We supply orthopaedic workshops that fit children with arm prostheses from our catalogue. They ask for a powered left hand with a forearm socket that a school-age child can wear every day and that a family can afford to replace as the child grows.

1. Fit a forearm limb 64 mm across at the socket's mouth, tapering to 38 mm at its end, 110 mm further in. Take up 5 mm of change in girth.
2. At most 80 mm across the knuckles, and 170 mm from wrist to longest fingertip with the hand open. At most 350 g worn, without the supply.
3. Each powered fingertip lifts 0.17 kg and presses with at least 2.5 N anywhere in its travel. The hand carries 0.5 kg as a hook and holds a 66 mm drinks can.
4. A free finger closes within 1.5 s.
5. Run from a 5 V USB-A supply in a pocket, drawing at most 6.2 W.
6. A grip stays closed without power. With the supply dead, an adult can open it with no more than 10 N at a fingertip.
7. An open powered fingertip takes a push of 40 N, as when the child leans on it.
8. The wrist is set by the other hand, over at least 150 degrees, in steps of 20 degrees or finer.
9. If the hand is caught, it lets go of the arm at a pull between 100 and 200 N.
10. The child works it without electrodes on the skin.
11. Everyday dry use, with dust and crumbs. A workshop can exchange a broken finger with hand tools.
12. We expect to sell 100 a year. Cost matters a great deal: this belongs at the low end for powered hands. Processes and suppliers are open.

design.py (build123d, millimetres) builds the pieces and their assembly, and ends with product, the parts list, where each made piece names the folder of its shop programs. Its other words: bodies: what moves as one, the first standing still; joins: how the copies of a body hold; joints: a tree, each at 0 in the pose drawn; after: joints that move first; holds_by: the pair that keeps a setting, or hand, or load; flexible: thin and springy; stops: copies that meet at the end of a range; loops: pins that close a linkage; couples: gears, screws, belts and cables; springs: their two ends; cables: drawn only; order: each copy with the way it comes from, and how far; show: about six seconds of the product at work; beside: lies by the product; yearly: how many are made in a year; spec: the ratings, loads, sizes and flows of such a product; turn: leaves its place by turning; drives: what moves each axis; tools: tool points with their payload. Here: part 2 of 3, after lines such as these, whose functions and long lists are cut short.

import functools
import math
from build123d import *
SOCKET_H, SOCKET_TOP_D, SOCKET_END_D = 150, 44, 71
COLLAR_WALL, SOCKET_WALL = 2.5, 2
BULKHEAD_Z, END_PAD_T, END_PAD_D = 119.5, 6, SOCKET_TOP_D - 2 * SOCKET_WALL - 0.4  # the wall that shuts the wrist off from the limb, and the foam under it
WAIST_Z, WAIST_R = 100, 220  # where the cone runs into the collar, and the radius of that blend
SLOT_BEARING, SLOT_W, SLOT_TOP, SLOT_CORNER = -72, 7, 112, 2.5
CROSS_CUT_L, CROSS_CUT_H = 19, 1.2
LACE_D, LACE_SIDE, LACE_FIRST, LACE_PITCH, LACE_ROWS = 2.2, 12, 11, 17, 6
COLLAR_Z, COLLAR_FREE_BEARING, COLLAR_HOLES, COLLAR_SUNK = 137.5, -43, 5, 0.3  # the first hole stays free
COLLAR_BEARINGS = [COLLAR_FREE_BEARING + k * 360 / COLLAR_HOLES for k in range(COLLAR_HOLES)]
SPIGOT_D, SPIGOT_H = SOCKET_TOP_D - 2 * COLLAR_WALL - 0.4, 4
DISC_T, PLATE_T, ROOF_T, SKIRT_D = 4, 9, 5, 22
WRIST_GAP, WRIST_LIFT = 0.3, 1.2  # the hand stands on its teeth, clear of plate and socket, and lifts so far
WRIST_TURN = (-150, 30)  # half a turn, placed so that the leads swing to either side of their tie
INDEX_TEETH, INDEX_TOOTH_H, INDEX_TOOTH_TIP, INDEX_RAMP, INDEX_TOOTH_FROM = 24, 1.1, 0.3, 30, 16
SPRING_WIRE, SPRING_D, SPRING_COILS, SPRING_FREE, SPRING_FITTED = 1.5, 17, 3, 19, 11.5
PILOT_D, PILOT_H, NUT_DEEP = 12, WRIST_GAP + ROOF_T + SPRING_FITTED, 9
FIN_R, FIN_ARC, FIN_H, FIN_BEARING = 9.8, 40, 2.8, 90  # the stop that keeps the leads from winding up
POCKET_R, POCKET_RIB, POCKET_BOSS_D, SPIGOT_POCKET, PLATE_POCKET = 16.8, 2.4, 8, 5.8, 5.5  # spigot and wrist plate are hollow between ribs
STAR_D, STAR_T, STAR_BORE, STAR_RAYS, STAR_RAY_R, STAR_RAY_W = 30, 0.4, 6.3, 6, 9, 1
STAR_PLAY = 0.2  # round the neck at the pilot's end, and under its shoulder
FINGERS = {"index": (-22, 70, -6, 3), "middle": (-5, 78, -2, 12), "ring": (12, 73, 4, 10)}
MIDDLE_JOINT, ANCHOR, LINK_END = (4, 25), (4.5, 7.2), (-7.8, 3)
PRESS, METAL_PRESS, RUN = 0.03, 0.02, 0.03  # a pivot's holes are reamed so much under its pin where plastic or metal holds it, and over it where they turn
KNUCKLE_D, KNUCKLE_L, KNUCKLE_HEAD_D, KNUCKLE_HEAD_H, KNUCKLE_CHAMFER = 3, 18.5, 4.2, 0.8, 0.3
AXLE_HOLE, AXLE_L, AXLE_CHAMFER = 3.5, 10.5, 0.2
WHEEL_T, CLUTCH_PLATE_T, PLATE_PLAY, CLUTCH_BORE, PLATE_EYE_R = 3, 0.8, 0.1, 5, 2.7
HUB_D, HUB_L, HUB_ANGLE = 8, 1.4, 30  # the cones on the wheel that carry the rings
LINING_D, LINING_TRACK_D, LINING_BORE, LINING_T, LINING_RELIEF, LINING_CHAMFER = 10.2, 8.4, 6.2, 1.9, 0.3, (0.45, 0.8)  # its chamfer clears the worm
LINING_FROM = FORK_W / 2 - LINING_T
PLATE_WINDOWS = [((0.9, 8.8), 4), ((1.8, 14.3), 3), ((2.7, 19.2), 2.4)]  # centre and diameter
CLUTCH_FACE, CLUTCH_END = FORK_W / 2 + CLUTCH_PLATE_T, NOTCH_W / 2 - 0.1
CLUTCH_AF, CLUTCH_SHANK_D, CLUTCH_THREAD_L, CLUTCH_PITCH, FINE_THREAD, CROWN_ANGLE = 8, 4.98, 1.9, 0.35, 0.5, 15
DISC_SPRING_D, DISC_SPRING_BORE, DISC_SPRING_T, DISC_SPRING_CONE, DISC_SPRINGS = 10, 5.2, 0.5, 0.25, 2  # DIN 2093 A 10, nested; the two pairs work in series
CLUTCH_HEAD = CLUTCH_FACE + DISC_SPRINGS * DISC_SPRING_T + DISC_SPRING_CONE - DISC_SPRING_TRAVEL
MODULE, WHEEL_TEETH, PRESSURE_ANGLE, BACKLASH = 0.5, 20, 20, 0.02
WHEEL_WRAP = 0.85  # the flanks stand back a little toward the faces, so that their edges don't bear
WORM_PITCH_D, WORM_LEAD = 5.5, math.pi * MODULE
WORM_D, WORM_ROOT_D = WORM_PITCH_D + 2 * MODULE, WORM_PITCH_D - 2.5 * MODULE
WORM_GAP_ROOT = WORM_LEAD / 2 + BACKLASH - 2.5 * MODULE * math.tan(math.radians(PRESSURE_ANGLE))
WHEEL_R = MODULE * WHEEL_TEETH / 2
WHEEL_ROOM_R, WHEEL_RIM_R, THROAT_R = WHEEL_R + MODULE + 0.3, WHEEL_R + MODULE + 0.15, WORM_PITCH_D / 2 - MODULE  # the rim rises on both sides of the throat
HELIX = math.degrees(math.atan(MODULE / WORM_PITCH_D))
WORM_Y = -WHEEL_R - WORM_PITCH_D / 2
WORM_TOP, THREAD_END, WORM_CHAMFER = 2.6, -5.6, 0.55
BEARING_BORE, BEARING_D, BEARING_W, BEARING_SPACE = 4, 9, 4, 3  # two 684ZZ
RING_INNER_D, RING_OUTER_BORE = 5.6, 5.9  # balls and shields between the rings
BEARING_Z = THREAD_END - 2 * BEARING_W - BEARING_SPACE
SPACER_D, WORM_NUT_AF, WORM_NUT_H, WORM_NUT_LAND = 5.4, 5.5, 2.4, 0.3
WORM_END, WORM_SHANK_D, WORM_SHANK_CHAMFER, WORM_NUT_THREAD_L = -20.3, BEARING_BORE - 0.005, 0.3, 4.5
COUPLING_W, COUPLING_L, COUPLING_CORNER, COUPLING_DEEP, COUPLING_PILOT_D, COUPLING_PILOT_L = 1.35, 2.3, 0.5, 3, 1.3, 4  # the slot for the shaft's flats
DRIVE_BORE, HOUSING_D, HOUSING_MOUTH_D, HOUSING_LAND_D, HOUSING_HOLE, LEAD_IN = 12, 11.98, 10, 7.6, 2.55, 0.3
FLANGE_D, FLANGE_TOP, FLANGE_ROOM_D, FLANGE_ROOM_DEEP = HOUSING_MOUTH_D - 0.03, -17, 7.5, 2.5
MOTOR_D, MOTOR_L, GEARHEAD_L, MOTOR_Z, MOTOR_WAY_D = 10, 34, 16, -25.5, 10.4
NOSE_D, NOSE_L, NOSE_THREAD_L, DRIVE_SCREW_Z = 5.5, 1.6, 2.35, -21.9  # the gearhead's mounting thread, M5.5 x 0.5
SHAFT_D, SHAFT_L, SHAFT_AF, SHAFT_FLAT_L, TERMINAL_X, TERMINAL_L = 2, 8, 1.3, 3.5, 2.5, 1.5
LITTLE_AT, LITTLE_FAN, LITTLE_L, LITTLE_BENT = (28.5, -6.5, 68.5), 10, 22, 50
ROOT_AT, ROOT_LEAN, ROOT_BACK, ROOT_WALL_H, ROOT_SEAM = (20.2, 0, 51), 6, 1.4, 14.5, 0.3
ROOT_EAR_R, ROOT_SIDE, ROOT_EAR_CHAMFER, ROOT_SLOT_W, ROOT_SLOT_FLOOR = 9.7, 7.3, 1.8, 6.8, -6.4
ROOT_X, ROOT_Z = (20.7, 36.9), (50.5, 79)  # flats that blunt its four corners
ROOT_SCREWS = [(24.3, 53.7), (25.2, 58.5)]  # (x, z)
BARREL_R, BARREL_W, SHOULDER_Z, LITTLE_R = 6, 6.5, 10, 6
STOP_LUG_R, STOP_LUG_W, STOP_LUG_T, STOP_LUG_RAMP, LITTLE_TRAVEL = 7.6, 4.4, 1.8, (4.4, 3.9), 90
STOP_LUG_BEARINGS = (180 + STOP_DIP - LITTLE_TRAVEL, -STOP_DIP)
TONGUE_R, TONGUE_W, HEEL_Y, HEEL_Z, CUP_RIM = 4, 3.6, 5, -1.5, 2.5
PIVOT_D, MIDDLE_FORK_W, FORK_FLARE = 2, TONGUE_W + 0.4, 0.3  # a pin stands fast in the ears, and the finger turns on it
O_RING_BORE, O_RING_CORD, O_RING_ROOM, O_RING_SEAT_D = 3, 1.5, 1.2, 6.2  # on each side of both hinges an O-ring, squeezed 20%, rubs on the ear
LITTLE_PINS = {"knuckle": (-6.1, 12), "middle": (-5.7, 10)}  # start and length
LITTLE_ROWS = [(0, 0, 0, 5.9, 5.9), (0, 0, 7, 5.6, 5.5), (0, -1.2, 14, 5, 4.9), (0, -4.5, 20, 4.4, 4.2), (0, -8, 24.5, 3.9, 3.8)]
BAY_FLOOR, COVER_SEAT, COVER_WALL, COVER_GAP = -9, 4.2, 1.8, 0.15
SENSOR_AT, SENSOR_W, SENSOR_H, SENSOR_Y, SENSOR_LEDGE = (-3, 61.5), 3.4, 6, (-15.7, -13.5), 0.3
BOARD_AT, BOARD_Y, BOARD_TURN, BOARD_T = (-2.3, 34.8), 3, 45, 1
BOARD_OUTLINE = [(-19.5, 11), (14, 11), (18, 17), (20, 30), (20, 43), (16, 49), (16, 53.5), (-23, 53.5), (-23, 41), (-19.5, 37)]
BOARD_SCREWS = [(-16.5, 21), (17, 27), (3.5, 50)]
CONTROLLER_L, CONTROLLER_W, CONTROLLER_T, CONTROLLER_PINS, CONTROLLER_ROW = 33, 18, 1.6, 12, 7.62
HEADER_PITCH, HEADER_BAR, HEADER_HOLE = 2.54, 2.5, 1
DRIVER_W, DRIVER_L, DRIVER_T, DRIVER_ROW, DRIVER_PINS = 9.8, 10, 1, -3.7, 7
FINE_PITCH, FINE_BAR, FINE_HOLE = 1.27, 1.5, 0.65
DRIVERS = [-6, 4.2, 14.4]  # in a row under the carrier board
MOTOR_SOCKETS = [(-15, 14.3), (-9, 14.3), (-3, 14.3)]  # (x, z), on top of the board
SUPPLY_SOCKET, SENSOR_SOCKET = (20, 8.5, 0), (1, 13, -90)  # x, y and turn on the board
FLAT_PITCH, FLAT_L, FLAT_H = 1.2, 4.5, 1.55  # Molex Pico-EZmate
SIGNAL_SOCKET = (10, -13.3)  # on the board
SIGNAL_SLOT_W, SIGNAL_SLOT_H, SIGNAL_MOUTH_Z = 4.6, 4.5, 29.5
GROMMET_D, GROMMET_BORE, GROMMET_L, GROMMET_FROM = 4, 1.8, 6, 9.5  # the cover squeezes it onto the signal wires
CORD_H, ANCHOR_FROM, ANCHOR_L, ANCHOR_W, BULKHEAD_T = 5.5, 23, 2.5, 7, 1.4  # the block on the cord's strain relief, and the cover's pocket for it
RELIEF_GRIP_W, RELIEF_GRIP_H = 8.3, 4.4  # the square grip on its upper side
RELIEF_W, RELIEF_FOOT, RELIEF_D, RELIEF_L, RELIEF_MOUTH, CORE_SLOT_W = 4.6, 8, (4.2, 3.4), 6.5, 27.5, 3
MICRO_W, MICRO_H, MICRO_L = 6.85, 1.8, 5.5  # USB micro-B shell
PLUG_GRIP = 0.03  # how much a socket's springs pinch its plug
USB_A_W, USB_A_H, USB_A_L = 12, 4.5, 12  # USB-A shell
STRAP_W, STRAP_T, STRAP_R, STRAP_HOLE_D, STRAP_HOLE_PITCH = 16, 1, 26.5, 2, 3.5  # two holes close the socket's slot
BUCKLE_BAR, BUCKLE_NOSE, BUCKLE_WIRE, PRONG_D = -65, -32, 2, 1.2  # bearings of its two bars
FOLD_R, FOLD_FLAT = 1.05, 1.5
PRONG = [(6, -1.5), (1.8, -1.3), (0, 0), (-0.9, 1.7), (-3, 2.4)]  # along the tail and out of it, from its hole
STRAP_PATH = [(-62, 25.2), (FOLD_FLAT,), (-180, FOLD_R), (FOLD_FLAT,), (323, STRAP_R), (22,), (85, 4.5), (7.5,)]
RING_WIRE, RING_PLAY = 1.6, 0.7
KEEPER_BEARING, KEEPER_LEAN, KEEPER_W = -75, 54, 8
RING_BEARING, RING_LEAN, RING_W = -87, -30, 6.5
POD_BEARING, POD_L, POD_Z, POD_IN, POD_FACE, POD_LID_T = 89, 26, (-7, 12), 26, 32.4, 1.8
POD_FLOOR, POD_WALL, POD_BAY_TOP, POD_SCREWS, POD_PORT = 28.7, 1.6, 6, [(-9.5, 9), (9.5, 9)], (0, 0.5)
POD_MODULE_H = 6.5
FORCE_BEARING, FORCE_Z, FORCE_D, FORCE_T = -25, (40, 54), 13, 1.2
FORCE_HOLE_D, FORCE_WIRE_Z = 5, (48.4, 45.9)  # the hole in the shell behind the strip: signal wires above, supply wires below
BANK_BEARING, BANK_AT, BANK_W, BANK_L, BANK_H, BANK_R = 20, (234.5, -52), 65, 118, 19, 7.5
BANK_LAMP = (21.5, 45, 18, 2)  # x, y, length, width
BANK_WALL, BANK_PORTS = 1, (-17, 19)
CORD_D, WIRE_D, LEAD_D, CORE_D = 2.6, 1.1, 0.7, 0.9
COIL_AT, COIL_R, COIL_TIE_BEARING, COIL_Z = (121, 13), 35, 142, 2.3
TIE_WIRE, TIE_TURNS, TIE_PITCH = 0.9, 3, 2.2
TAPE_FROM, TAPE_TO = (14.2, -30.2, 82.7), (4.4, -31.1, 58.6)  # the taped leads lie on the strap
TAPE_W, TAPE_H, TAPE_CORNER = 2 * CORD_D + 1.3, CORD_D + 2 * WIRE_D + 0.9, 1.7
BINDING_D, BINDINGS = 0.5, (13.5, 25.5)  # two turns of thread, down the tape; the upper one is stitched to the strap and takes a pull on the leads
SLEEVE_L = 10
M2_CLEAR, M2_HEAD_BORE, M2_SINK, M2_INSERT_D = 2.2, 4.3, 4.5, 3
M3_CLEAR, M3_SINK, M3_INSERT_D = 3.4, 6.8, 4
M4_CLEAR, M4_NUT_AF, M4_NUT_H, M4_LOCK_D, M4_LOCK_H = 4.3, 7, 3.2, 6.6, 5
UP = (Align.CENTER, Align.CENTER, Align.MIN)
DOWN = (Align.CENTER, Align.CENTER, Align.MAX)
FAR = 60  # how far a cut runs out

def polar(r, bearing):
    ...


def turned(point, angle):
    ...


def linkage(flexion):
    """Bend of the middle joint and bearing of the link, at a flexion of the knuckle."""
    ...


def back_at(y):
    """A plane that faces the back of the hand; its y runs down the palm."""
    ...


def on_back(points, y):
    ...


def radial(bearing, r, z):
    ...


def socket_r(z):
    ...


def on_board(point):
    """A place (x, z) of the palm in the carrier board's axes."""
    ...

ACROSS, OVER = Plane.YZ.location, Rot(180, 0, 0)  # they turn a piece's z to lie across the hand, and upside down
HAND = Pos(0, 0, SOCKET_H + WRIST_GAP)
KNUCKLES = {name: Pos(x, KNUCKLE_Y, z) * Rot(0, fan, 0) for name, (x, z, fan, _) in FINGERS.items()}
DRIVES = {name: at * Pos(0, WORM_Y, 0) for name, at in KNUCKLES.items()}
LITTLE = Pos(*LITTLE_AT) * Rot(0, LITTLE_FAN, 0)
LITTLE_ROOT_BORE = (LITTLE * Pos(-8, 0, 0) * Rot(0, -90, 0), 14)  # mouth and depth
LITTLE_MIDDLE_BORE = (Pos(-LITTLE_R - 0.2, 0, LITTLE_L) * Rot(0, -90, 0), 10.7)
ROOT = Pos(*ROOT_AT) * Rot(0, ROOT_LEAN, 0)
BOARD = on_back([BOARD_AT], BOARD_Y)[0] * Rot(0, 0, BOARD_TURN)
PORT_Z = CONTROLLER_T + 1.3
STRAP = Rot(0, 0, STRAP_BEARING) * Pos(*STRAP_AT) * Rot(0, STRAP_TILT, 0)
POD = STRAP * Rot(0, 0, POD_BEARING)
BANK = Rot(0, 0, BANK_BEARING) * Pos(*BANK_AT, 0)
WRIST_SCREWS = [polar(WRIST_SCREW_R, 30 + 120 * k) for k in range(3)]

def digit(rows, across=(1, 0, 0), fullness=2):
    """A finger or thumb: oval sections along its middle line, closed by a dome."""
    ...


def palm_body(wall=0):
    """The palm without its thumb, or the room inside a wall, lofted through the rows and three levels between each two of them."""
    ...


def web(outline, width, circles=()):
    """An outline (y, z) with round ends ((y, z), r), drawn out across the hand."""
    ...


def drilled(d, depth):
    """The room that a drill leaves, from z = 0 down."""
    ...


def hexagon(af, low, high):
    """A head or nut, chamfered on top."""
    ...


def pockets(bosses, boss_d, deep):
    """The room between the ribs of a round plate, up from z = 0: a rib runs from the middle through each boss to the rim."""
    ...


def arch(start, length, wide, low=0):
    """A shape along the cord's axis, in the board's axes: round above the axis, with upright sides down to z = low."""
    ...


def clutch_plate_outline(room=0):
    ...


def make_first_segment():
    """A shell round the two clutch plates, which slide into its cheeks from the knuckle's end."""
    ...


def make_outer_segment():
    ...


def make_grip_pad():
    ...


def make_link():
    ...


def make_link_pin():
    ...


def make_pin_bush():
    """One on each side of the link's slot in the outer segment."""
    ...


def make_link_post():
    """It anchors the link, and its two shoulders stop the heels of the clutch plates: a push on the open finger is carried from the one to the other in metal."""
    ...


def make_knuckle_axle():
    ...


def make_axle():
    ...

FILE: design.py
# A slip clutch: the wheel and its two bronze rings turn between the steel plates when the finger is forced. It runs in the worm's grease.

def washer(outside, bore, low, high):
    with BuildPart() as part:
        with Locations((0, 0, low)):
            Cylinder(outside / 2, high - low, align=UP)
        Hole(bore / 2)
    return part.part


def make_clutch_plate():
    with BuildPart() as plate:
        extrude(clutch_plate_outline(), amount=CLUTCH_PLATE_T)
        Hole(CLUTCH_BORE / 2)
        with Locations(MIDDLE_JOINT):
            Hole(AXLE_HOLE / 2)
        for at, d in PLATE_WINDOWS:
            with Locations(at):
                Hole(d / 2)
    return plate.part


def hub_r(z):
    return HUB_D / 2 - (z - WHEEL_T / 2) * math.tan(math.radians(HUB_ANGLE))


def make_friction_ring():
    """Wedged on the wheel's cone, which holds half as much again as its flat track does on the plate."""
    rim, face, (across, along) = LINING_D / 2, LINING_FROM + LINING_T, LINING_CHAMFER
    with BuildPart() as lining:
        with BuildSketch(Plane.XZ):
            Polygon((0, LINING_FROM), (rim - across, LINING_FROM), (rim, LINING_FROM + along), (rim, face), (0, face), align=None)
        revolve(axis=Axis.Z)
        with Locations((0, 0, LINING_FROM)):
            Cone(hub_r(LINING_FROM), hub_r(face), LINING_T, align=UP, mode=Mode.SUBTRACT)
        with Locations((0, 0, face)):
            CounterBoreHole(LINING_BORE / 2, LINING_TRACK_D / 2, LINING_RELIEF)
    return lining.part


def make_clutch_bolt():
    """Its bore is the knuckle's bearing; its end is threaded M5 x 0.35."""
    with BuildPart() as bolt:
        Cylinder(CLUTCH_SHANK_D / 2, 2 * CLUTCH_END)
        chamfer(bolt.edges().group_by(Axis.Z)[0], CLUTCH_PITCH / 2)
        add(hexagon(CLUTCH_AF, CLUTCH_HEAD, CLUTCH_END))
        Hole((KNUCKLE_D + RUN) / 2)
    return bolt.part


def make_clutch_nut():
    with BuildPart() as nut:
        add(hexagon(CLUTCH_AF, 0, CLUTCH_END - CLUTCH_HEAD))
        Hole(CLUTCH_BORE / 2)  # M5 x 0.35
    return nut.part


def make_disc_spring():
    """Drawn unloaded: the bolt's head or the nut presses it by DISC_SPRING_TRAVEL."""
    rim, bore = DISC_SPRING_D / 2, DISC_SPRING_BORE / 2
    with BuildPart() as disc:
        with BuildSketch(Plane.XZ):
            Polygon((rim, 0), (rim, DISC_SPRING_T), (bore, DISC_SPRING_T + DISC_SPRING_CONE), (bore, DISC_SPRING_CONE), align=None)
        revolve(axis=Axis.Z)
    return disc.part


# A worm drive: a cartridge, built on the bench, whose two bearings take the worm's thrust both ways

def make_worm():
    flank = (WORM_D / 2 + 0.1 - WORM_ROOT_D / 2) * math.tan(math.radians(PRESSURE_ANGLE))
    with BuildPart() as groove:
        with BuildSketch(Plane.XZ):
            root, tip, half = WORM_ROOT_D / 2, WORM_D / 2 + 0.1, WORM_GAP_ROOT / 2
            Polygon((root, -half), (tip, -half - flank), (tip, half + flank), (root, half), align=None)
        sweep(path=Edge.make_helix(WORM_LEAD, WORM_LEAD, WORM_PITCH_D / 2), is_frenet=True)
    with BuildPart() as thread:
        with Locations((0, 0, THREAD_END)):
            Cylinder(WORM_D / 2, WORM_TOP - THREAD_END, align=UP, rotation=(0, 0, 45))
        chamfer(thread.edges().filter_by(GeomType.CIRCLE), WORM_CHAMFER)
        for turn in range(math.floor(THREAD_END / WORM_LEAD) - 1, math.ceil(WORM_TOP / WORM_LEAD) + 1):
            add(Pos(0, 0, turn * WORM_LEAD) * groove.part, mode=Mode.SUBTRACT)
    with BuildPart() as worm:
        with Locations((0, 0, WORM_END)):
            Cylinder(WORM_SHANK_D / 2, THREAD_END - WORM_END, align=UP)
        chamfer(worm.edges().group_by(Axis.Z)[0], WORM_SHANK_CHAMFER)
        add(thread.part)
        with Locations(Pos(0, 0, WORM_END) * Rot(180, 0, 0)):
            add(drilled(COUPLING_PILOT_D, COUPLING_PILOT_L), mode=Mode.SUBTRACT)
        with BuildSketch(Plane.XY.offset(WORM_END)):
            RectangleRounded(COUPLING_L, COUPLING_W, COUPLING_CORNER)
        extrude(amount=COUPLING_DEEP, mode=Mode.SUBTRACT)
    return worm.part


def wheel_gap(z):
    """A tooth gap in the plane z: the worm's thread curves away from the wheel there, and the flanks follow it, so that they touch along a line."""
    alpha, worm_r = math.radians(PRESSURE_ANGLE), WORM_PITCH_D / 2
    base, root, shift = WHEEL_R * math.cos(alpha), WHEEL_R - 1.25 * MODULE, WHEEL_WRAP * (worm_r - math.sqrt(worm_r**2 - z**2))
    involute = lambda r: math.tan(a := math.acos(base / r)) - a
    half_gap = lambda r: math.degrees((WORM_LEAD / 2 + BACKLASH - 2 * shift * math.tan(alpha)) / (2 * WHEEL_R) - involute(WHEEL_R) + involute(r))
    radii = [base + (WHEEL_ROOM_R - base) * k / 4 for k in range(5)]
    with BuildSketch(Plane.XY.offset(z).rotated((0, 0, math.degrees(z * math.tan(math.radians(HELIX)) / WHEEL_R)))) as gap:
        with BuildLine():
            left, right = [Spline(*[polar(r, side * half_gap(r)) for r in radii]) for side in (1, -1)]
            Polyline(left @ 0, polar(root, half_gap(base)), polar(root, -half_gap(base)), right @ 0)
            Line(left @ 1, right @ 1)
        make_face()
    return gap.sketch


def make_worm_wheel():
    """Bronze, with a throat that wraps the worm."""
    with BuildPart() as gap:
        loft([wheel_gap(z) for z in row(5, WHEEL_T / 4 + 0.02)])
    with BuildPart() as wheel:
        with BuildSketch(Plane.XZ):
            Rectangle(WHEEL_RIM_R, WHEEL_T, align=(Align.MIN, Align.CENTER))
            with Locations((-WORM_Y, 0)):
                Circle(THROAT_R, mode=Mode.SUBTRACT)
        revolve(axis=Axis.Z)
        with PolarLocations(0, WHEEL_TEETH, start_angle=180 / WHEEL_TEETH):
            add(gap.part, mode=Mode.SUBTRACT)
        with Locations(*[side * Pos(0, 0, WHEEL_T / 2) for side in (Location(), OVER)]):
            Cone(HUB_D / 2, hub_r(WHEEL_T / 2 + HUB_L), HUB_L, align=UP)
        Hole(CLUTCH_BORE / 2)
    return wheel.part


def make_drive_housing():
    """Its skirt reaches down over the motor's flange. The drive screw passes through it and takes the worm's thrust in shear; the skirt's end stands on the palm's ledge."""
    with BuildPart() as housing:
        with Locations((0, 0, MOTOR_Z)):
            Cylinder(HOUSING_D / 2, THREAD_END - MOTOR_Z, align=UP)
            Cylinder(HOUSING_MOUTH_D / 2, FLANGE_TOP - MOTOR_Z, align=UP, mode=Mode.SUBTRACT)
        chamfer(housing.edges().group_by(Axis.Z)[0], LEAD_IN)
        Hole(HOUSING_LAND_D / 2, FAR)
        for low, high in ((FLANGE_TOP, BEARING_Z + BEARING_W), (THREAD_END - BEARING_W, THREAD_END)):
            with Locations((0, 0, low)):
                Cylinder(BEARING_D / 2, high - low, align=UP, mode=Mode.SUBTRACT)
        chamfer([e for e in housing.edges().filter_by(GeomType.CIRCLE) if abs(e.radius - BEARING_D / 2) < 0.01 and abs(e.center().Z - (THREAD_END + BEARING_Z) / 2) > BEARING_W], LEAD_IN)
        with Locations(radial(90, 0, DRIVE_SCREW_Z)):
            Cylinder(HOUSING_HOLE / 2, HOUSING_D, align=UP, mode=Mode.SUBTRACT)
    return housing.part


def make_bearing_spacer():
    return washer(SPACER_D, BEARING_BORE, 0, BEARING_SPACE)


def make_worm_nut():
    """Its land bears on the inner ring only."""
    with BuildPart() as nut:
        add(hexagon(WORM_NUT_AF, WORM_NUT_LAND, WORM_NUT_H))
        Cylinder(SPACER_D / 2, WORM_NUT_LAND, align=UP)
        Hole(BEARING_BORE / 2)  # M4 x 0.5
    return nut.part


def make_motor_flange():
    """Screwed onto the gearhead's nose and slid into the housing's skirt with epoxy, it centres the motor on the worm. The drive screw pins the two together, also while the bond cures, and takes the motor's torque."""
    with BuildPart() as flange:
        with Locations((0, 0, MOTOR_Z)):
            Cylinder(FLANGE_D / 2, FLANGE_TOP - MOTOR_Z, align=UP)
        chamfer(flange.edges().group_by(Axis.Z)[0] + flange.edges().group_by(Axis.Z)[-1], LEAD_IN)
        Hole((NOSE_D - FINE_THREAD) / 2, FAR)
        with Locations((0, 0, FLANGE_TOP)):
            Cylinder(FLANGE_ROOM_D / 2, FLANGE_ROOM_DEEP, align=DOWN, mode=Mode.SUBTRACT)
        with Locations((0, 0, MOTOR_Z)):
            Cylinder(NOSE_D / 2, NOSE_THREAD_L, align=UP, mode=Mode.SUBTRACT)  # M5.5 x 0.5
        with Locations(radial(90, 0, DRIVE_SCREW_Z)):
            Cylinder(1.25, HOUSING_D, align=UP, mode=Mode.SUBTRACT)  # M2.5
    return flange.part


def inner_ring():
    return washer(RING_INNER_D, BEARING_BORE, 0, BEARING_W)


def outer_ring():
    with BuildPart() as race:
        Cylinder(BEARING_D / 2, BEARING_W, align=UP)
        chamfer(race.edges().filter_by(GeomType.CIRCLE), 0.3)
        Hole(RING_OUTER_BORE / 2)
    return race.part


def make_gear_motor():
    with BuildPart() as motor:
        Cylinder(MOTOR_D / 2, MOTOR_L, align=DOWN)
        chamfer(motor.edges().group_by(Axis.Z)[-1], 0.3)
        with Locations((0, 0, -GEARHEAD_L)):  # seam between gearhead and motor
            Torus(MOTOR_D / 2, 0.25, mode=Mode.SUBTRACT)
        Cylinder(NOSE_D / 2, NOSE_L, align=UP)
        Cylinder(SHAFT_D / 2 + 0.02, 6, mode=Mode.SUBTRACT)
        with Locations((-TERMINAL_X, 0, -MOTOR_L), (TERMINAL_X, 0, -MOTOR_L)):
            Box(0.4, 1.4, TERMINAL_L, align=DOWN)
    return motor.part


def make_motor_shaft():
    with BuildPart() as shaft:
        with Locations((0, 0, -3)):
            Cylinder(SHAFT_D / 2, SHAFT_L + 3, align=UP)
        with Locations(*[(0, side * (SHAFT_AF + SHAFT_D) / 2, SHAFT_L) for side in (1, -1)]):
            Box(2 * SHAFT_D, SHAFT_D, SHAFT_FLAT_L, align=DOWN, mode=Mode.SUBTRACT)
    return shaft.part


# The little finger

def o_ring_places(fork):
    """Against both ears of a fork of that width, with z toward the ear."""
    return [Pos(side * fork / 2, 0, 0) * Rot(0, side * 90, 0) for side in (1, -1)]


def fork_flare(fork, start):
    """The lead-in at a fork's mouth, which squeezes the O-rings as they go in."""
    with BuildPart() as flare:
        with BuildSketch(Plane.XZ):
            half = fork / 2
            Polygon((-half, start), (half, start), (half + 2 * FORK_FLARE, start + 6 * FORK_FLARE), (-half - 2 * FORK_FLARE, start + 6 * FORK_FLARE), align=None)
        extrude(amount=O_RING_SEAT_D / 2, both=True)
    return flare.part

def make_little_root():
    with BuildPart() as ear:
        with Locations(Pos(ROOT_SIDE, 0, 0) * ACROSS):
            Cylinder(ROOT_EAR_R, FAR, align=DOWN)
        chamfer(ear.edges().group_by(Axis.X)[-1], ROOT_EAR_CHAMFER)
    with BuildPart() as keep:
        with Locations(LITTLE):
            add(ear.part)
            add(Pos(ROOT_SIDE - FAR / 2, 0, 0) * web([(-15, -30), (15, -30), (15, -1), (0.1 - ROOT_EAR_R, -1)], FAR))
        with Locations(ROOT * Pos(ROOT_SEAM, ROOT_BACK, ROOT_SEAM)):
            Box(FAR, FAR, FAR, align=(Align.MIN, Align.MAX, Align.MIN), mode=Mode.INTERSECT)
        with Locations((ROOT_X[0], 0, ROOT_Z[0])):
            Box(ROOT_X[1] - ROOT_X[0], FAR, ROOT_Z[1] - ROOT_Z[0], align=(Align.MIN, Align.CENTER, Align.MIN), mode=Mode.INTERSECT)
    with BuildPart() as root:
        add(palm_body())
        add(keep.part, mode=Mode.INTERSECT)
        with Locations(LITTLE * Pos(0, 0, ROOT_SLOT_FLOOR)):
            Box(ROOT_SLOT_W, FAR, FAR, align=UP, mode=Mode.SUBTRACT)
        add(LITTLE * fork_flare(ROOT_SLOT_W, ROOT_EAR_R - 3 * FORK_FLARE), mode=Mode.SUBTRACT)
        with Locations(LITTLE_ROOT_BORE[0]):
            add(drilled(PIVOT_D - PRESS, LITTLE_ROOT_BORE[1]), mode=Mode.SUBTRACT)
        with Locations(*on_back(ROOT_SCREWS, ROOT_BACK)):
            Cylinder(M2_INSERT_D / 2, 5, align=DOWN, mode=Mode.SUBTRACT)
    return root.part


def make_little_first_segment():
    with BuildPart() as first:
        with BuildSketch(Plane.YZ):
            with BuildLine():
                waist = Spline((LITTLE_R + 0.1, SHOULDER_Z), (LITTLE_R - 0.2, (SHOULDER_Z + LITTLE_L) / 2), (LITTLE_R, LITTLE_L))
                RadiusArc(waist @ 1, (0, LITTLE_L + LITTLE_R), -LITTLE_R)
                Polyline((0, LITTLE_L + LITTLE_R), (0, SHOULDER_Z), waist @ 0)
            make_face()
        revolve(axis=Axis.Z)
        add(web([(-BARREL_R + 0.5, 0), (BARREL_R - 0.5, 0), (4.2, SHOULDER_Z + 1), (-4.2, SHOULDER_Z + 1)], BARREL_W, [((0, 0), BARREL_R)]))
        lug = [(0, -STOP_LUG_T / 2), (STOP_LUG_R, -STOP_LUG_T / 2), (STOP_LUG_R, STOP_LUG_T / 2), STOP_LUG_RAMP]
        for bearing, side, wide in zip(STOP_LUG_BEARINGS, (-1, 1), (STOP_LUG_W, BARREL_W)):  # they meet the floor of the root's fork
            add(web([turned((r, side * t), bearing) for r, t in lug], wide))
        room = TONGUE_R + 0.3
        with Locations((0, 0, LITTLE_L)):
            add(web([(-10, -room), (-1, -room), (0, HEEL_Z), (10, HEEL_Z), (10, 10), (-10, 10)], MIDDLE_FORK_W, [((0, 0), room)]), mode=Mode.SUBTRACT)
            add(Rot(LITTLE_BENT, 0, 0) * fork_flare(MIDDLE_FORK_W, LITTLE_R - 4 * FORK_FLARE), mode=Mode.SUBTRACT)
        with Locations(*o_ring_places(ROOT_SLOT_W)):
            Cylinder(O_RING_SEAT_D / 2, O_RING_ROOM, align=DOWN, mode=Mode.SUBTRACT)
        add(web([], FAR, [((0, 0), (PIVOT_D + RUN) / 2)]), mode=Mode.SUBTRACT)
        with Locations(LITTLE_MIDDLE_BORE[0]):
            add(drilled(PIVOT_D - PRESS, LITTLE_MIDDLE_BORE[1]), mode=Mode.SUBTRACT)
    return first.part


def make_little_outer_segment():
    cup = LITTLE_R + 0.25
    with BuildPart() as outer:
        add(digit(LITTLE_ROWS))
        add(web([(-10, -1), (10, -1), (10, CUP_RIM + 1), (2, CUP_RIM + 1), (0, cup + 0.1), (-10, cup + 0.1)], FAR), mode=Mode.SUBTRACT)
        Sphere(cup, rotation=(0, 90, 0), mode=Mode.SUBTRACT)
        add(web([(-TONGUE_R + 0.1, 0), (0, HEEL_Z), (HEEL_Y, HEEL_Z), (HEEL_Y - 0.5, 8), (-TONGUE_R + 0.1, 8)], TONGUE_W, [((0, 0), TONGUE_R)]))
        with Locations(*o_ring_places(MIDDLE_FORK_W)):
            Cylinder(O_RING_SEAT_D / 2, O_RING_ROOM, align=DOWN, mode=Mode.SUBTRACT)
        add(web([], FAR, [((0, 0), (PIVOT_D + RUN) / 2)]), mode=Mode.SUBTRACT)
    return outer.part


# Wrist and socket

def index_teeth(grooves=False):
    """Radial V teeth that point down from z = 0, or their grooves: the same flanks, with room at the tip and the ends."""
    slope, more = 1 / math.tan(math.radians(INDEX_RAMP)), 0.3 * grooves
    half, tip = INDEX_TOOTH_TIP / 2 + INDEX_TOOTH_H * slope, INDEX_TOOTH_TIP / 2
    with BuildPart() as tooth:
        with BuildSketch(Plane.YZ.offset(INDEX_TOOTH_FROM - more)):
            Polygon((-half, 0), (-tip, -INDEX_TOOTH_H), (tip, -INDEX_TOOTH_H), (half, 0), align=None)
            if grooves:
                Rectangle(INDEX_TOOTH_TIP, INDEX_TOOTH_H + 0.15, align=(Align.CENTER, Align.MAX))
        extrude(amount=SPIGOT_D / 2 - INDEX_TOOTH_FROM + (1 if grooves else -0.3))
    return [Rot(0, 0, k * 360 / INDEX_TEETH) * tooth.part for k in range(INDEX_TEETH)]


def fin(r, arc, high):
    """A sector about the wrist's axis, down from z = 0."""
    with BuildPart() as sector:
        Cylinder(r, high, arc_size=arc, align=(None, None, Align.MAX), rotation=(0, 0, FIN_BEARING - arc / 2))
    return sector.part


def make_index_disc():
    """The neck at the end of its pilot centres the breaking disc. The centre screw is seated lightly on it and held by its lock nut, so it doesn't clamp the disc."""
    with BuildPart() as disc:
        Cylinder(SPIGOT_D / 2, DISC_T, align=UP)
        Cylinder(PILOT_D / 2, PILOT_H - STAR_PLAY, align=DOWN)
        chamfer(disc.edges().group_by(Axis.Z)[0], 0.8)
        Cylinder((STAR_BORE - STAR_PLAY) / 2, PILOT_H + STAR_T, align=DOWN)
        add(index_teeth())
        add(fin(FIN_R, FIN_ARC, FIN_H))
        Hole(M4_CLEAR / 2)
        with BuildSketch(Plane.XY.offset(DISC_T)):
            RegularPolygon(M4_NUT_AF / 2 + 0.1, 6, major_radius=False)
        extrude(amount=-NUT_DEEP, mode=Mode.SUBTRACT)
        with Locations(*[Pos(x, y, 0) * Rot(180, 0, 0) for x, y in WRIST_SCREWS]):
            Cylinder(M3_CLEAR / 2, DISC_T, align=DOWN, mode=Mode.SUBTRACT)
            Cone(0, M3_SINK / 2, M3_SINK / 2, align=DOWN, mode=Mode.SUBTRACT)
    return disc.part


PLATE_Z = SOCKET_H - SPIGOT_H - DISC_T
DISC_Z = PLATE_Z + WRIST_GAP


def make_wrist_plate():
    """The spring sits under its roof; its skirt stops the breaking disc when the hand is pulled."""
    skirt = ROOF_T + SPRING_FITTED - WRIST_LIFT
    with BuildPart() as plate:
        Cylinder(SPIGOT_D / 2, PLATE_T, align=DOWN)
        chamfer(plate.edges().group_by(Axis.Z)[0], 0.8)
        add(Pos(0, 0, -PLATE_T) * pockets([polar(POCKET_R - POCKET_RIB, bearing) for bearing in COLLAR_BEARINGS[1:]], POCKET_BOSS_D, PLATE_POCKET), mode=Mode.SUBTRACT)
        Cylinder(SKIRT_D / 2, skirt, align=DOWN)
        Hole(PILOT_D / 2 + 0.15)
        chamfer(plate.edges().group_by(Axis.Z)[-1].sort_by(SortBy.LENGTH)[0], 0.5)
        with Locations((0, 0, -ROOF_T)):
            Cylinder(SPRING_D / 2 + 0.5, FAR, align=DOWN, mode=Mode.SUBTRACT)
        add(Rot(0, 0, sum(WRIST_TURN) / 2) * fin(FIN_R + 0.3, FIN_ARC + WRIST_TURN[1] - WRIST_TURN[0] + 1, FIN_H), mode=Mode.SUBTRACT)
        add([Pos(0, 0, WRIST_GAP) * groove for groove in index_teeth(grooves=True)], mode=Mode.SUBTRACT)
        with Locations(*[radial(bearing, SPIGOT_D / 2 + 1, COLLAR_Z - PLATE_Z) for bearing in COLLAR_BEARINGS[1:]]):
            Cylinder(M2_INSERT_D / 2, 7.5, align=DOWN, mode=Mode.SUBTRACT)
    return plate.part


def make_wrist_spring():
    """It presses the index teeth together with 30 N. They lift clear at 33 N, or ride over each other at 0.5 to 0.7 N m, which a child's other hand gives."""
    return washer(SPRING_D, SPRING_D - 2 * SPRING_WIRE, 0, SPRING_FITTED)


def make_breaking_disc():
    """The spring's seat. Its six tongues lie on the rim of the centre screw's head; they fold and let the hand go at a pull of about 140 N, half the wearer's weight."""
    with BuildPart() as disc:
        with BuildSketch():
            Circle(STAR_D / 2)
            Circle(STAR_BORE / 2, mode=Mode.SUBTRACT)
            for k in range(STAR_RAYS // 2):
                SlotOverall(2 * STAR_RAY_R, STAR_RAY_W, rotation=k * 360 / STAR_RAYS, mode=Mode.SUBTRACT)
        extrude(amount=STAR_T)
    return disc.part


def make_socket():
    """Its bulkhead keeps the limb from the wrist's screw and disc, and catches disc and spring when the hand breaks away."""
    top, end = SOCKET_TOP_D / 2, SOCKET_END_D / 2
    with BuildPart() as socket:
        with BuildSketch(Plane.XZ) as wall:
            line = [(end, 0), (top, WAIST_Z), (top, SOCKET_H)]
            Polygon(*line, (top - COLLAR_WALL, SOCKET_H), (top - COLLAR_WALL, BULKHEAD_Z), (top - SOCKET_WALL, BULKHEAD_Z), *[(r - SOCKET_WALL, z) for r, z in line[1::-1]], align=None)
            fillet(wall.vertices().filter_by_position(Axis.Y, WAIST_Z - 1, WAIST_Z + 1), WAIST_R)
            chamfer(wall.vertices().group_by(Axis.Y)[0], 0.5)
            chamfer(wall.vertices().group_by(Axis.Y)[-1], 0.3)
            with Locations((0, BULKHEAD_Z)):
                Rectangle(top - COLLAR_WALL, SOCKET_WALL, align=Align.MIN)
        revolve(axis=Axis.Z)
        with BuildSketch(Plane.YZ.rotated((0, 0, SLOT_BEARING))) as cuts:
            Rectangle(SLOT_W, SLOT_TOP, align=(Align.CENTER, Align.MIN))
            with Locations((0, SLOT_TOP)):
                SlotOverall(CROSS_CUT_L, CROSS_CUT_H)
            Rectangle(2 * SLOT_W, 1, align=(Align.CENTER, Align.MAX))
            fillet([v for v in cuts.vertices() if abs(abs(v.X) - SLOT_W / 2) < 0.01], SLOT_CORNER)
            with Locations(*[(side * LACE_SIDE, LACE_FIRST + k * LACE_PITCH) for side in (1, -1) for k in range(LACE_ROWS)]):
                Circle(LACE_D / 2)
        extrude(amount=FAR, mode=Mode.SUBTRACT)
        with Locations(radial(FORCE_BEARING, socket_r(sum(FORCE_Z) / 2), sum(FORCE_Z) / 2)):  # the force sensor's wires leave here
            Cylinder(FORCE_HOLE_D / 2, 4 * SOCKET_WALL, mode=Mode.SUBTRACT)
        with Locations(*[radial(bearing, top - COLLAR_SUNK, COLLAR_Z) for bearing in COLLAR_BEARINGS]):
            Cylinder(M2_CLEAR / 2, 2 * COLLAR_WALL, align=DOWN, mode=Mode.SUBTRACT)
            Cone(0, M2_SINK / 2, M2_SINK / 2, align=DOWN, mode=Mode.SUBTRACT)
            Cylinder(M2_SINK / 2, 1, align=UP, mode=Mode.SUBTRACT)
    return socket.part


def make_end_pad():
    with BuildPart() as pad:
        Cylinder(END_PAD_D / 2, END_PAD_T, align=UP)
    return pad.part


# Strap and what it carries

def strap_stations():
    """The middle of the webbing at the start of each stretch, as (flat length so far, place); a place's x runs along the strap."""
    stations = [(0, Location())]
    for stretch in STRAP_PATH:
        length = stretch[0] if len(stretch) == 1 else abs(math.radians(stretch[0])) * (stretch[1] + STRAP_T / 2)
        stations.append((stations[-1][0] + length, along_strap(stations[-1][1], stretch, length)))
    band = Rot(0, 0, BUCKLE_BAR - math.degrees(FOLD_FLAT / STRAP_R)) * Pos(STRAP_R + STRAP_T / 2, 0, 0) * Rot(0, 0, -90)
    return [(length, band * stations[4][1].inverse() * at) for length, at in stations]


def along_strap(at, stretch, length):
    if len(stretch) == 1:
        return at * Pos(length, 0, 0)
    r = math.copysign(stretch[1] + STRAP_T / 2, stretch[0])
    return at * Pos(0, -r, 0) * Rot(0, 0, -math.degrees(length / r)) * Pos(0, r, 0)


def strap_place(length):
    (start, at), stretch = [pair for pair in zip(strap_stations(), STRAP_PATH) if pair[0][0] <= length][-1]
    return along_strap(at, stretch, length - start)


def strap_holes():
    """Flat lengths at which the webbing is punched: the prong's root, then the row that sets the girth."""
    stations = strap_stations()
    return [(stations[2][0] + stations[3][0]) / 2, *(stations[5][0] + 2.5 + k * STRAP_HOLE_PITCH for k in range(-3, 2))]


def make_strap():
    stations = strap_stations()
    with BuildPart() as strap:
        with BuildSketch():
            with BuildLine():
                edge = lambda length, side: (strap_place(length) * Pos(0, side * STRAP_T / 2, 0)).position
                for (start, _), (end, _), stretch in zip(stations, stations[1:], STRAP_PATH):
                    for side in (1, -1):
                        if len(stretch) == 1:
                            Line(edge(start, side), edge(end, side))
                        else:
                            ThreePointArc(edge(start, side), edge((start + end) / 2, side), edge(end, side))
                for length in (0, stations[-1][0]):
                    Line(edge(length, 1), edge(length, -1))
            make_face()
        extrude(amount=STRAP_W / 2, both=True)
        with Locations(*[strap_place(length) * Rot(90, 0, 0) for length in strap_holes()]):
            Cylinder(STRAP_HOLE_D / 2, 2 * STRAP_T, mode=Mode.SUBTRACT)
    return strap.part


def wire_along(points, d, **ends):
    path = Edge.make_spline([Vector(p) for p in points], **ends)
    return Solid.sweep(Face(Wire.make_circle(d / 2, Plane(path @ 0, z_dir=path % 0))), Wire([path]))


def make_buckle():
    bar = (strap_stations()[2][1] * Pos(0, FOLD_R + STRAP_T / 2, 0)).position
    r, half = bar.length + 0.1, STRAP_W / 2 + BUCKLE_WIRE / 2 + 0.2
    side = [(BUCKLE_BAR - 2, half), (BUCKLE_BAR + 8, half), (BUCKLE_NOSE - 14, half), (BUCKLE_NOSE - 7, half), (BUCKLE_NOSE - 2, half - 1), (BUCKLE_NOSE - 0.2, half - 3.5)]
    hole = strap_place(strap_holes()[-2])
    with BuildPart() as buckle:
        add(wire_along([(*polar(r, b), z) for b, z in [*side, (BUCKLE_NOSE, 0), *[(b, -z) for b, z in side[::-1]]]], BUCKLE_WIRE))
        with Locations(bar):
            Cylinder(BUCKLE_WIRE / 2 - 0.1, 2 * half)
        bend = [(hole * Pos(x, y, 0)).position for x, y in PRONG]
        add(wire_along([bar, strap_place(strap_holes()[0]).position, *bend], PRONG_D))
    return buckle.part


def wire_ring(wide, high, corner, d):
    """A ring of round wire in the xz plane, sized over the middle of the wire."""
    with BuildPart() as hoop:
        with BuildLine(Plane.XZ) as path:
            FilletPolyline(*[(x * wide / 2, z * high / 2) for x, z in ((1, -1), (1, 1), (-1, 1), (-1, -1))], radius=corner, close=True)
        with BuildSketch(Plane(path.line @ 0, z_dir=path.line % 0)):
            Circle(d / 2)
        sweep()
    return hoop.part


def make_keeper():
    return wire_ring(KEEPER_W, STRAP_W + RING_WIRE + 2 * RING_PLAY, 1.8, RING_WIRE)


def make_strap_ring():
    return wire_ring(RING_W, STRAP_W + RING_WIRE + 2 * RING_PLAY, 1.8, RING_WIRE)


POD_MID = sum(POD_Z) / 2
POD_BAY_H, POD_BAY_L = POD_BAY_TOP - POD_Z[0] - POD_WALL, POD_L - 2 * POD_WALL
POD_BAY_MID = POD_BAY_TOP - POD_BAY_H / 2
POD_WIRE_HOLE = (POD_FLOOR + 2, 8)


def make_strap_pod():
    with BuildPart() as pod:
        with BuildSketch(Plane.YZ.offset(POD_IN)):
            with Locations((0, POD_MID)):
                RectangleRounded(POD_L, POD_Z[1] - POD_Z[0], 1.5)
        extrude(amount=POD_FACE - POD_IN)
        Cylinder(STRAP_R + STRAP_T, FAR, mode=Mode.SUBTRACT)
        with Locations((POD_FLOOR, 0, POD_BAY_MID)):
            Box(FAR, POD_BAY_L, POD_BAY_H, align=(Align.MIN, Align.CENTER, Align.CENTER), mode=Mode.SUBTRACT)
        with Locations((*POD_WIRE_HOLE, POD_Z[0])):
            Cylinder(1.5, 3 * POD_WALL, mode=Mode.SUBTRACT)
        with Locations(*[Pos(POD_FACE, y, z) * ACROSS for y, z in POD_SCREWS]):
            Cylinder(M2_INSERT_D / 2, 5, align=DOWN, mode=Mode.SUBTRACT)
    return pod.part


def make_pod_lid():
    with BuildPart() as lid:
        with BuildSketch():
            with Locations((0, POD_MID)):
                RectangleRounded(POD_L, POD_Z[1] - POD_Z[0], 1.5)
            with Locations(POD_PORT):
                RectangleRounded(MICRO_H + 1.4, MICRO_W + 1.4, 0.5, mode=Mode.SUBTRACT)
        extrude(amount=POD_LID_T)
        with Locations(*[(y, z, POD_LID_T) for y, z in POD_SCREWS]):
            CounterSinkHole(M2_CLEAR / 2, M2_SINK / 2, counter_sink_angle=90)
    return lid.part


def make_strap_module():
    with BuildPart() as module:
        with Locations((0, POD_BAY_MID)):
            Box(POD_BAY_L - 0.4, POD_BAY_H - 0.4, 1, align=UP)
        with Locations((-7, POD_BAY_MID, 1)):
            Box(4, 5, 1.5, align=UP)  # isolating converter
        with Locations((POD_WIRE_HOLE[1], 0, 1)):
            Box(5, 4, 2, align=UP)  # socket of the force sensor
        with Locations((*POD_PORT, POD_MODULE_H)):
            Box(MICRO_H + 0.7, MICRO_W + 0.7, POD_MODULE_H - 1, align=DOWN)
            Box(MICRO_H, MICRO_W, MICRO_L, align=DOWN, mode=Mode.SUBTRACT)
    return module.part


def make_force_sensor():
    with BuildPart() as shell:
        with BuildSketch(Plane.XZ):
            line = [(socket_r(z) - SOCKET_WALL, z) for z in (0, WAIST_Z)]
            Polygon(*line, *[(r - FORCE_T, z) for r, z in line[::-1]], align=None)
        revolve(axis=Axis.Z, revolution_arc=90)
    with BuildPart() as sensor:
        with BuildSketch(Plane.YZ):
            with Locations(*[(0, z) for z in FORCE_Z]):
                Circle(FORCE_D / 2)
            with Locations((0, sum(FORCE_Z) / 2)):
                Rectangle(FORCE_D / 2, FORCE_Z[1] - FORCE_Z[0])
        extrude(amount=FAR)
        add(Rot(0, 0, -45) * shell.part, mode=Mode.INTERSECT)
    return sensor.part


# Electronics

def row(count, pitch):
    return [(k - (count - 1) / 2) * pitch for k in range(count)]


def driver_places():
    return [Pos(x, 0, 0) * Rot(180, 0, 0) for x in DRIVERS]


def make_carrier_board():
    with BuildPart() as board:
        with BuildSketch():
            Polygon(*[on_board(p) for p in BOARD_OUTLINE[::-1]], align=None)
            with Locations(*[on_board(p) for p in BOARD_SCREWS]):
                Circle(M2_CLEAR / 2, mode=Mode.SUBTRACT)
            with GridLocations(HEADER_PITCH, 2 * CONTROLLER_ROW, CONTROLLER_PINS, 2):
                Circle(HEADER_HOLE / 2, mode=Mode.SUBTRACT)
            with Locations(*[(middle + x, -DRIVER_ROW) for middle in DRIVERS for x in row(DRIVER_PINS, FINE_PITCH)]):
                Circle(FINE_HOLE / 2, mode=Mode.SUBTRACT)
        extrude(amount=BOARD_T)
    return board.part


def make_driver_board():
    with BuildPart() as board:
        with BuildSketch():
            Rectangle(DRIVER_W, DRIVER_L)
            with Locations(*[(x, DRIVER_ROW) for x in row(DRIVER_PINS, FINE_PITCH)]):
                Circle(FINE_HOLE / 2, mode=Mode.SUBTRACT)
        extrude(amount=DRIVER_T)
    return board.part


def pin_header(count, pitch, bar, pin, above):
    with BuildPart() as header:
        Box(count * pitch, max(pitch, 2), bar, align=UP)
        with Locations(*[(x, 0, -BOARD_T - 0.8) for x in row(count, pitch)]):
            Box(pin, pin, BOARD_T + bar + above + 1.2, align=UP)
    return header.part


def make_controller_header():
    return pin_header(CONTROLLER_PINS, HEADER_PITCH, HEADER_BAR, 0.64, CONTROLLER_T)


def make_driver_header():
    return pin_header(DRIVER_PINS, FINE_PITCH, FINE_BAR, 0.4, DRIVER_T)


def make_controller():
    with BuildPart() as board:
        Box(CONTROLLER_L, CONTROLLER_W, CONTROLLER_T, align=UP)
        with GridLocations(HEADER_PITCH, 2 * CONTROLLER_ROW, CONTROLLER_PINS, 2):
            Hole(HEADER_HOLE / 2)
        with Locations((-3, 0, CONTROLLER_T)):
            Box(7, 7, 0.9, align=UP, rotation=(0, 0, 45))  # processor
        with Locations((-12, 0, CONTROLLER_T), (6, 0, CONTROLLER_T)):
            Box(2.5, 3.2, 0.8, align=UP)  # crystal and regulator
        with Locations((CONTROLLER_L / 2 + 0.7, 0, PORT_Z)):  # USB micro-B socket, for programming with the cover off
            Box(MICRO_L + 0.5, MICRO_W + 0.7, 2 * (PORT_Z - CONTROLLER_T), align=(Align.MAX, Align.CENTER, Align.CENTER))
            Box(MICRO_L, MICRO_W, MICRO_H, align=(Align.MAX, Align.CENTER, Align.CENTER), mode=Mode.SUBTRACT)
    return board.part


def wire_socket(poles, pitch):
    """A shrouded socket whose mouth looks along +z; a groove keys its plug."""
    with BuildPart() as shroud:
        Box((poles + 2) * pitch, 2.9, 4.2, align=UP)
        with Locations((0, 0.2, 1.2)):
            Box((poles + 1) * pitch, 1.9, 4, align=UP, mode=Mode.SUBTRACT)
            Box(0.6, 1.4, 4, align=(Align.CENTER, Align.MAX, Align.MIN), mode=Mode.SUBTRACT)
    return shroud.part


def wire_plug(poles, pitch):
    with BuildPart() as plug:
        with Locations((0, 0.2, 1.2)):
            Box((poles + 1) * pitch + PLUG_GRIP, 1.9 + PLUG_GRIP, 3, align=UP)
            Box(0.6, 1.4, 3, align=(Align.CENTER, Align.MAX, Align.MIN))
        with Locations((0, 0, 4.2)):
            Box((poles + 2) * pitch, 2.8, 1.5, align=UP)
    return plug.part


def flat_socket(poles):
    """A low socket whose plug is pressed in from above; the wires leave toward -y."""
    with BuildPart() as shroud:
        Box((poles + 1.5) * FLAT_PITCH, FLAT_L, FLAT_H, align=UP)
        with Locations((0, FLAT_L / 2 - 0.6, 0.3)):
            Box((poles + 0.6) * FLAT_PITCH, FLAT_L, FLAT_H, align=(Align.CENTER, Align.MAX, Align.MIN), mode=Mode.SUBTRACT)
    return shroud.part


def flat_plug(poles):
    with BuildPart() as plug:
        with Locations((0, FLAT_L / 2 - 0.6, 0.3)):
            Box((poles + 0.6) * FLAT_PITCH + PLUG_GRIP, FLAT_L - 0.3, FLAT_H - 0.2, align=(Align.CENTER, Align.MAX, Align.MIN))
    return plug.part


def make_palm_sensor():
    with BuildPart() as sensor:
        with BuildSketch():
            Ellipse(SENSOR_W / 2, SENSOR_H / 2)
        extrude(amount=SENSOR_Y[0] - SENSOR_Y[1])
        fillet(sensor.edges().group_by(Axis.Z)[0], 0.5)
    return sensor.part


def make_strain_relief():
    """Moulded onto the cord. Its block stands on the carrier board, shut in the cover's pocket, and its foot closes the cover's slot."""
    with BuildPart() as relief:
        add(arch(ANCHOR_FROM, ANCHOR_L, ANCHOR_W, low=BOARD_T))
        add(arch(ANCHOR_FROM, RELIEF_FOOT, RELIEF_W, low=COVER_SEAT - BOARD_Y))
        with Locations((RELIEF_MOUTH + 0.1, 0, CORD_H)):
            Box(ANCHOR_FROM + RELIEF_FOOT - RELIEF_MOUTH - 0.1, RELIEF_GRIP_W, RELIEF_GRIP_H, align=(Align.MIN, Align.MAX, Align.CENTER))
        with Locations(Pos(ANCHOR_FROM + RELIEF_FOOT, 0, CORD_H) * ACROSS):
            Cone(RELIEF_D[0] / 2, RELIEF_D[1] / 2, RELIEF_L, align=UP)
            Cylinder(CORD_D / 2, FAR, mode=Mode.SUBTRACT)
    return relief.part


def angled_plug(shell, grip, offset_x):
    """A right-angle plug: shell (x, y, length) along -z, grip (x, y, height) on z = 0, lead toward +x."""
    with BuildPart() as plug:
        with Locations((offset_x, 0, 0)):
            Box(*grip, align=UP)
        fillet(plug.edges(), 1.2)
        with Locations(Pos(offset_x + grip[0] / 2, 0, grip[2] / 2) * ACROSS):
            Cone(CORD_D / 2 + 0.9, CORD_D / 2 + 0.5, 3, align=UP)
        Box(shell[0] + PLUG_GRIP, shell[1] + PLUG_GRIP, shell[2], align=DOWN)
    return plug.part


def make_strap_plug():
    return angled_plug((MICRO_H, MICRO_W, MICRO_L), (9, 9.5, 4.6), 1.5)


def make_bank_plug():
    return angled_plug((USB_A_W, USB_A_H, USB_A_L), (15, 7.5, 9), 0)


def bank_section(y0, y1, inset):
    with BuildPart() as block:
        with BuildSketch(back_at(y0)):
            with Locations((0, -BANK_H / 2)):
                RectangleRounded(BANK_W - 2 * inset, BANK_H - 2 * inset, BANK_R - inset)
        extrude(amount=y1 - y0)
    return block.part


def make_bank_window():
    x, y, long, wide = BANK_LAMP
    with BuildPart() as window:
        with BuildSketch(Plane.XY.offset(BANK_H)):
            with Locations((x, y)):
                SlotOverall(long, wide, rotation=90)
        extrude(amount=-BANK_WALL)
    return window.part


def make_power_bank():
    with BuildPart() as case:
        add(bank_section(-BANK_L / 2, BANK_L / 2, 0))
        chamfer(case.edges().group_by(Axis.Y)[0] + case.edges().group_by(Axis.Y)[-1], 0.3)
        add(make_bank_end(), mode=Mode.SUBTRACT)
        add(make_bank_window(), mode=Mode.SUBTRACT)
        with Locations(*[(x, BANK_L / 2, BANK_H / 2) for x in BANK_PORTS]):
            Box(USB_A_W, 2 * USB_A_L, USB_A_H, mode=Mode.SUBTRACT)
    return case.part


def make_bank_end():
    return bank_section(-BANK_L / 2, -BANK_L / 2 + 2, BANK_WALL)


def make_tape():
    with BuildPart() as tape:
        with BuildSketch():
            RectangleRounded(TAPE_W, TAPE_H, TAPE_CORNER)
            offset(amount=-0.3, mode=Mode.SUBTRACT)
        extrude(amount=math.dist(TAPE_FROM, TAPE_TO))
    return tape.part


def make_binding():
    return wire_ring(TAPE_W + BINDING_D, TAPE_H + BINDING_D, TAPE_CORNER + BINDING_D / 2, BINDING_D)


def make_sleeve():
    with BuildPart() as sleeve:
        Cylinder(1.65, SLEEVE_L, align=UP)
        Hole(1.35)
    return sleeve.part


def make_grommet():
    with BuildPart() as grommet:
        Cylinder(GROMMET_D / 2, GROMMET_L, align=UP)
        Hole(GROMMET_BORE / 2)
    return grommet.part


def make_twist_tie():
    wide, high = 2 * CORD_D + TIE_WIRE, 3 * CORD_D + TIE_WIRE + 0.2
    with BuildPart() as tie:
        with Locations(*[(0, y, 0) for y in row(TIE_TURNS, TIE_PITCH)]):
            add(wire_ring(wide, high, wide / 3.5, TIE_WIRE))
        with Locations((0, 0, high / 2 + 0.2)):  # the twisted ends
            Cylinder(TIE_WIRE / 2 - 0.05, TIE_TURNS * TIE_PITCH, rotation=(90, 0, 0))
    return tie.part


# Standard parts

def screw(d, length, head_d, head_h, key, sunk=False):
    with BuildPart() as part:
        Cylinder(d / 2, length, align=DOWN)
        chamfer(part.edges().group_by(Axis.Z)[0], 0.1 * d)
        if sunk:
            Cone(d / 2, head_d / 2, head_h, align=DOWN)
        elif head_h:
            Cylinder(head_d / 2, head_h, align=UP)
            fillet(part.edges().group_by(Axis.Z)[-1], 0.15 if head_h >= d else 0.6 * head_h)
        with BuildSketch(Plane.XY.offset(0 if sunk else head_h)):
            RegularPolygon(key / 2, 6, major_radius=False)
        extrude(amount=-0.45 * d, mode=Mode.SUBTRACT)
    return part.part


def dowel(d, length):
    with BuildPart() as pin:
        Cylinder(d / 2, length, align=UP)
        chamfer(pin.edges().filter_by(GeomType.CIRCLE), 0.1 * d)
    return pin.part


def make_o_ring():
    with BuildPart() as o_ring:
        Torus((O_RING_BORE + O_RING_CORD) / 2, O_RING_CORD / 2)
    return o_ring.part


def insert(d, length):
    with BuildPart() as part:
        Cylinder(d / 2 + 0.5, length, align=DOWN)
        Hole(d / 2)
    return part.part


def make_wrist_nut():
    with BuildPart() as nut:
        with BuildSketch():
            RegularPolygon(M4_NUT_AF / 2, 6, major_radius=False)
        extrude(amount=M4_NUT_H)
        with Locations((0, 0, M4_NUT_H)):
            Cone(M4_LOCK_D / 2, M4_LOCK_D / 2 - 0.5, M4_LOCK_H - M4_NUT_H, align=UP)
        Hole(2)
    return nut.part


# Where the pieces stand

NAMES = list(FINGERS)
FLEXION = {name: finger[3] for name, finger in FINGERS.items()}
FIRSTS = {n: HAND * KNUCKLES[n] * Rot(FLEXION[n], 0, 0) for n in NAMES}
OUTERS = {n: FIRSTS[n] * Pos(0, *MIDDLE_JOINT) * Rot(linkage(FLEXION[n])[0], 0, 0) for n in NAMES}
LINKS = {n: HAND * KNUCKLES[n] * Pos(0, *ANCHOR) * ACROSS * Rot(0, 0, linkage(FLEXION[n])[1]) for n in NAMES}
WORMS = {n: HAND * DRIVES[n] * Rot(0, 0, 90 + WHEEL_TEETH * FLEXION[n]) for n in NAMES}
CARTRIDGES = {n: HAND * DRIVES[n] for n in NAMES}
MOTORS = {n: at * Pos(0, 0, MOTOR_Z) for n, at in CARTRIDGES.items()}
CLUTCHES = [at * ACROSS for at in FIRSTS.values()]
LITTLE_FIRST = HAND * LITTLE
LITTLE_OUTER = LITTLE_FIRST * Pos(0, 0, LITTLE_L) * Rot(LITTLE_BENT, 0, 0)
BOARD_TOP = HAND * BOARD * Pos(0, 0, BOARD_T)
MOTOR_PORTS = [HAND * at for at in on_back(MOTOR_SOCKETS, BOARD_Y + BOARD_T)]
SUPPLY_PORT, SENSOR_PORT = [BOARD_TOP * Pos(x, y, 0) * Rot(0, 0, turn) for x, y, turn in (SUPPLY_SOCKET, SENSOR_SOCKET)]
SIGNAL = BOARD_TOP * Pos(SIGNAL_SOCKET[0] - 2, SIGNAL_SOCKET[1], 1.45) * ACROSS
GROMMET = BOARD_TOP * Pos(SIGNAL_SOCKET[0] - 2 + GROMMET_FROM, SIGNAL_SOCKET[1], (COVER_SEAT - BOARD_Y + SIGNAL_SLOT_H) / 2 - BOARD_T) * ACROSS
RELIEF = HAND * BOARD * Pos(ANCHOR_FROM, 0, CORD_H) * ACROSS
POD_LID = POD * Pos(POD_FACE, 0, 0) * ACROSS
POD_MODULE = POD * Pos(POD_FLOOR, 0, 0) * ACROSS
STRAP_PLUG = POD_MODULE * Pos(*POD_PORT, POD_MODULE_H)
BANK_PLUGS = [BANK * Pos(x, BANK_L / 2, BANK_H / 2) * Rot(-90, 0, 180) for x in BANK_PORTS]

in_fold = lambda bearing, lean, wide: STRAP * Rot(0, 0, bearing) * Pos(STRAP_R + STRAP_T + RING_WIRE / 2 + 0.05, 0, 0) * Rot(0, 0, lean) * Pos(wide / 2, 0, 0)
TIE = Pos(*COIL_AT, COIL_Z + CORD_D + 0.1) * Rot(0, 0, COIL_TIE_BEARING) * Pos(COIL_R, 0, 0)


def heading(start, end):
    """A place at start whose z looks to end, and whose y looks to the socket's axis."""
    way = (Vector(end) - Vector(start)).normalized()
    return Plane(start, x_dir=Vector(-start[0], -start[1], 0).cross(way), z_dir=way).location


TAPE = heading(TAPE_FROM, TAPE_TO)


def point(at, *local):
    return [round(v, 3) for v in (at * Pos(*local)).position] if local else point(at, 0, 0, 0)


def way(at, *local):
    return [round(v, 5) for v in (at * Pos(*local)).position - at.position]


if __name__ == "__main__":
    first, outer, pad, link, axle = make_first_segment(), make_outer_segment(), make_grip_pad(), make_link(), make_axle()
    post, link_pin, pin_bush, knuckle_axle = make_link_post(), make_link_pin(), make_pin_bush(), make_knuckle_axle()
    wheel, lining, clutch_plate, disc_spring = make_worm_wheel(), make_friction_ring(), make_clutch_plate(), make_disc_spring()
    clutch_bolt, clutch_nut = make_clutch_bolt(), make_clutch_nut()
    worm, housing, spacer, worm_nut, flange = make_worm(), make_drive_housing(), make_bearing_spacer(), make_worm_nut(), make_motor_flange()
    inner, outer_race, motor, shaft = inner_ring(), outer_ring(), make_gear_motor(), make_motor_shaft()
    sunk_2x5, sunk_2x6, sunk_2x8 = [screw(2, length, 4.48, 1.24, 1.3, True) for length in (5, 6, 8)]
    drive_screw, sunk_3x8 = screw(2.5, 6, 5.6, 1.55, 1.5, True), screw(3, 8, 6.72, 1.86, 2, True)
    cap_2x4, cap_2x10 = [screw(2, length, 3.8, 2, 1.5) for length in (4, 10)]
    insert_2x4, insert_2x3, insert_3x4 = insert(2, 4), insert(2, 3), insert(3, 4)
    little_pins = {name: Pos(start, 0, 0) * ACROSS * dowel(PIVOT_D, length) for name, (start, length) in LITTLE_PINS.items()}
    driver, driver_header, header = make_driver_board(), make_driver_header(), make_controller_header()
    motor_socket, motor_plug = wire_socket(2, 1), wire_plug(2, 1)
    bank_plug, sleeve, binding, o_ring = make_bank_plug(), make_sleeve(), make_binding(), make_o_ring()
    wrist = [Pos(x, y, 0) * Rot(180, 0, 0) for x, y in WRIST_SCREWS]
    assembly = Compound(children=[
        Location() * make_socket(),  # Socket-1
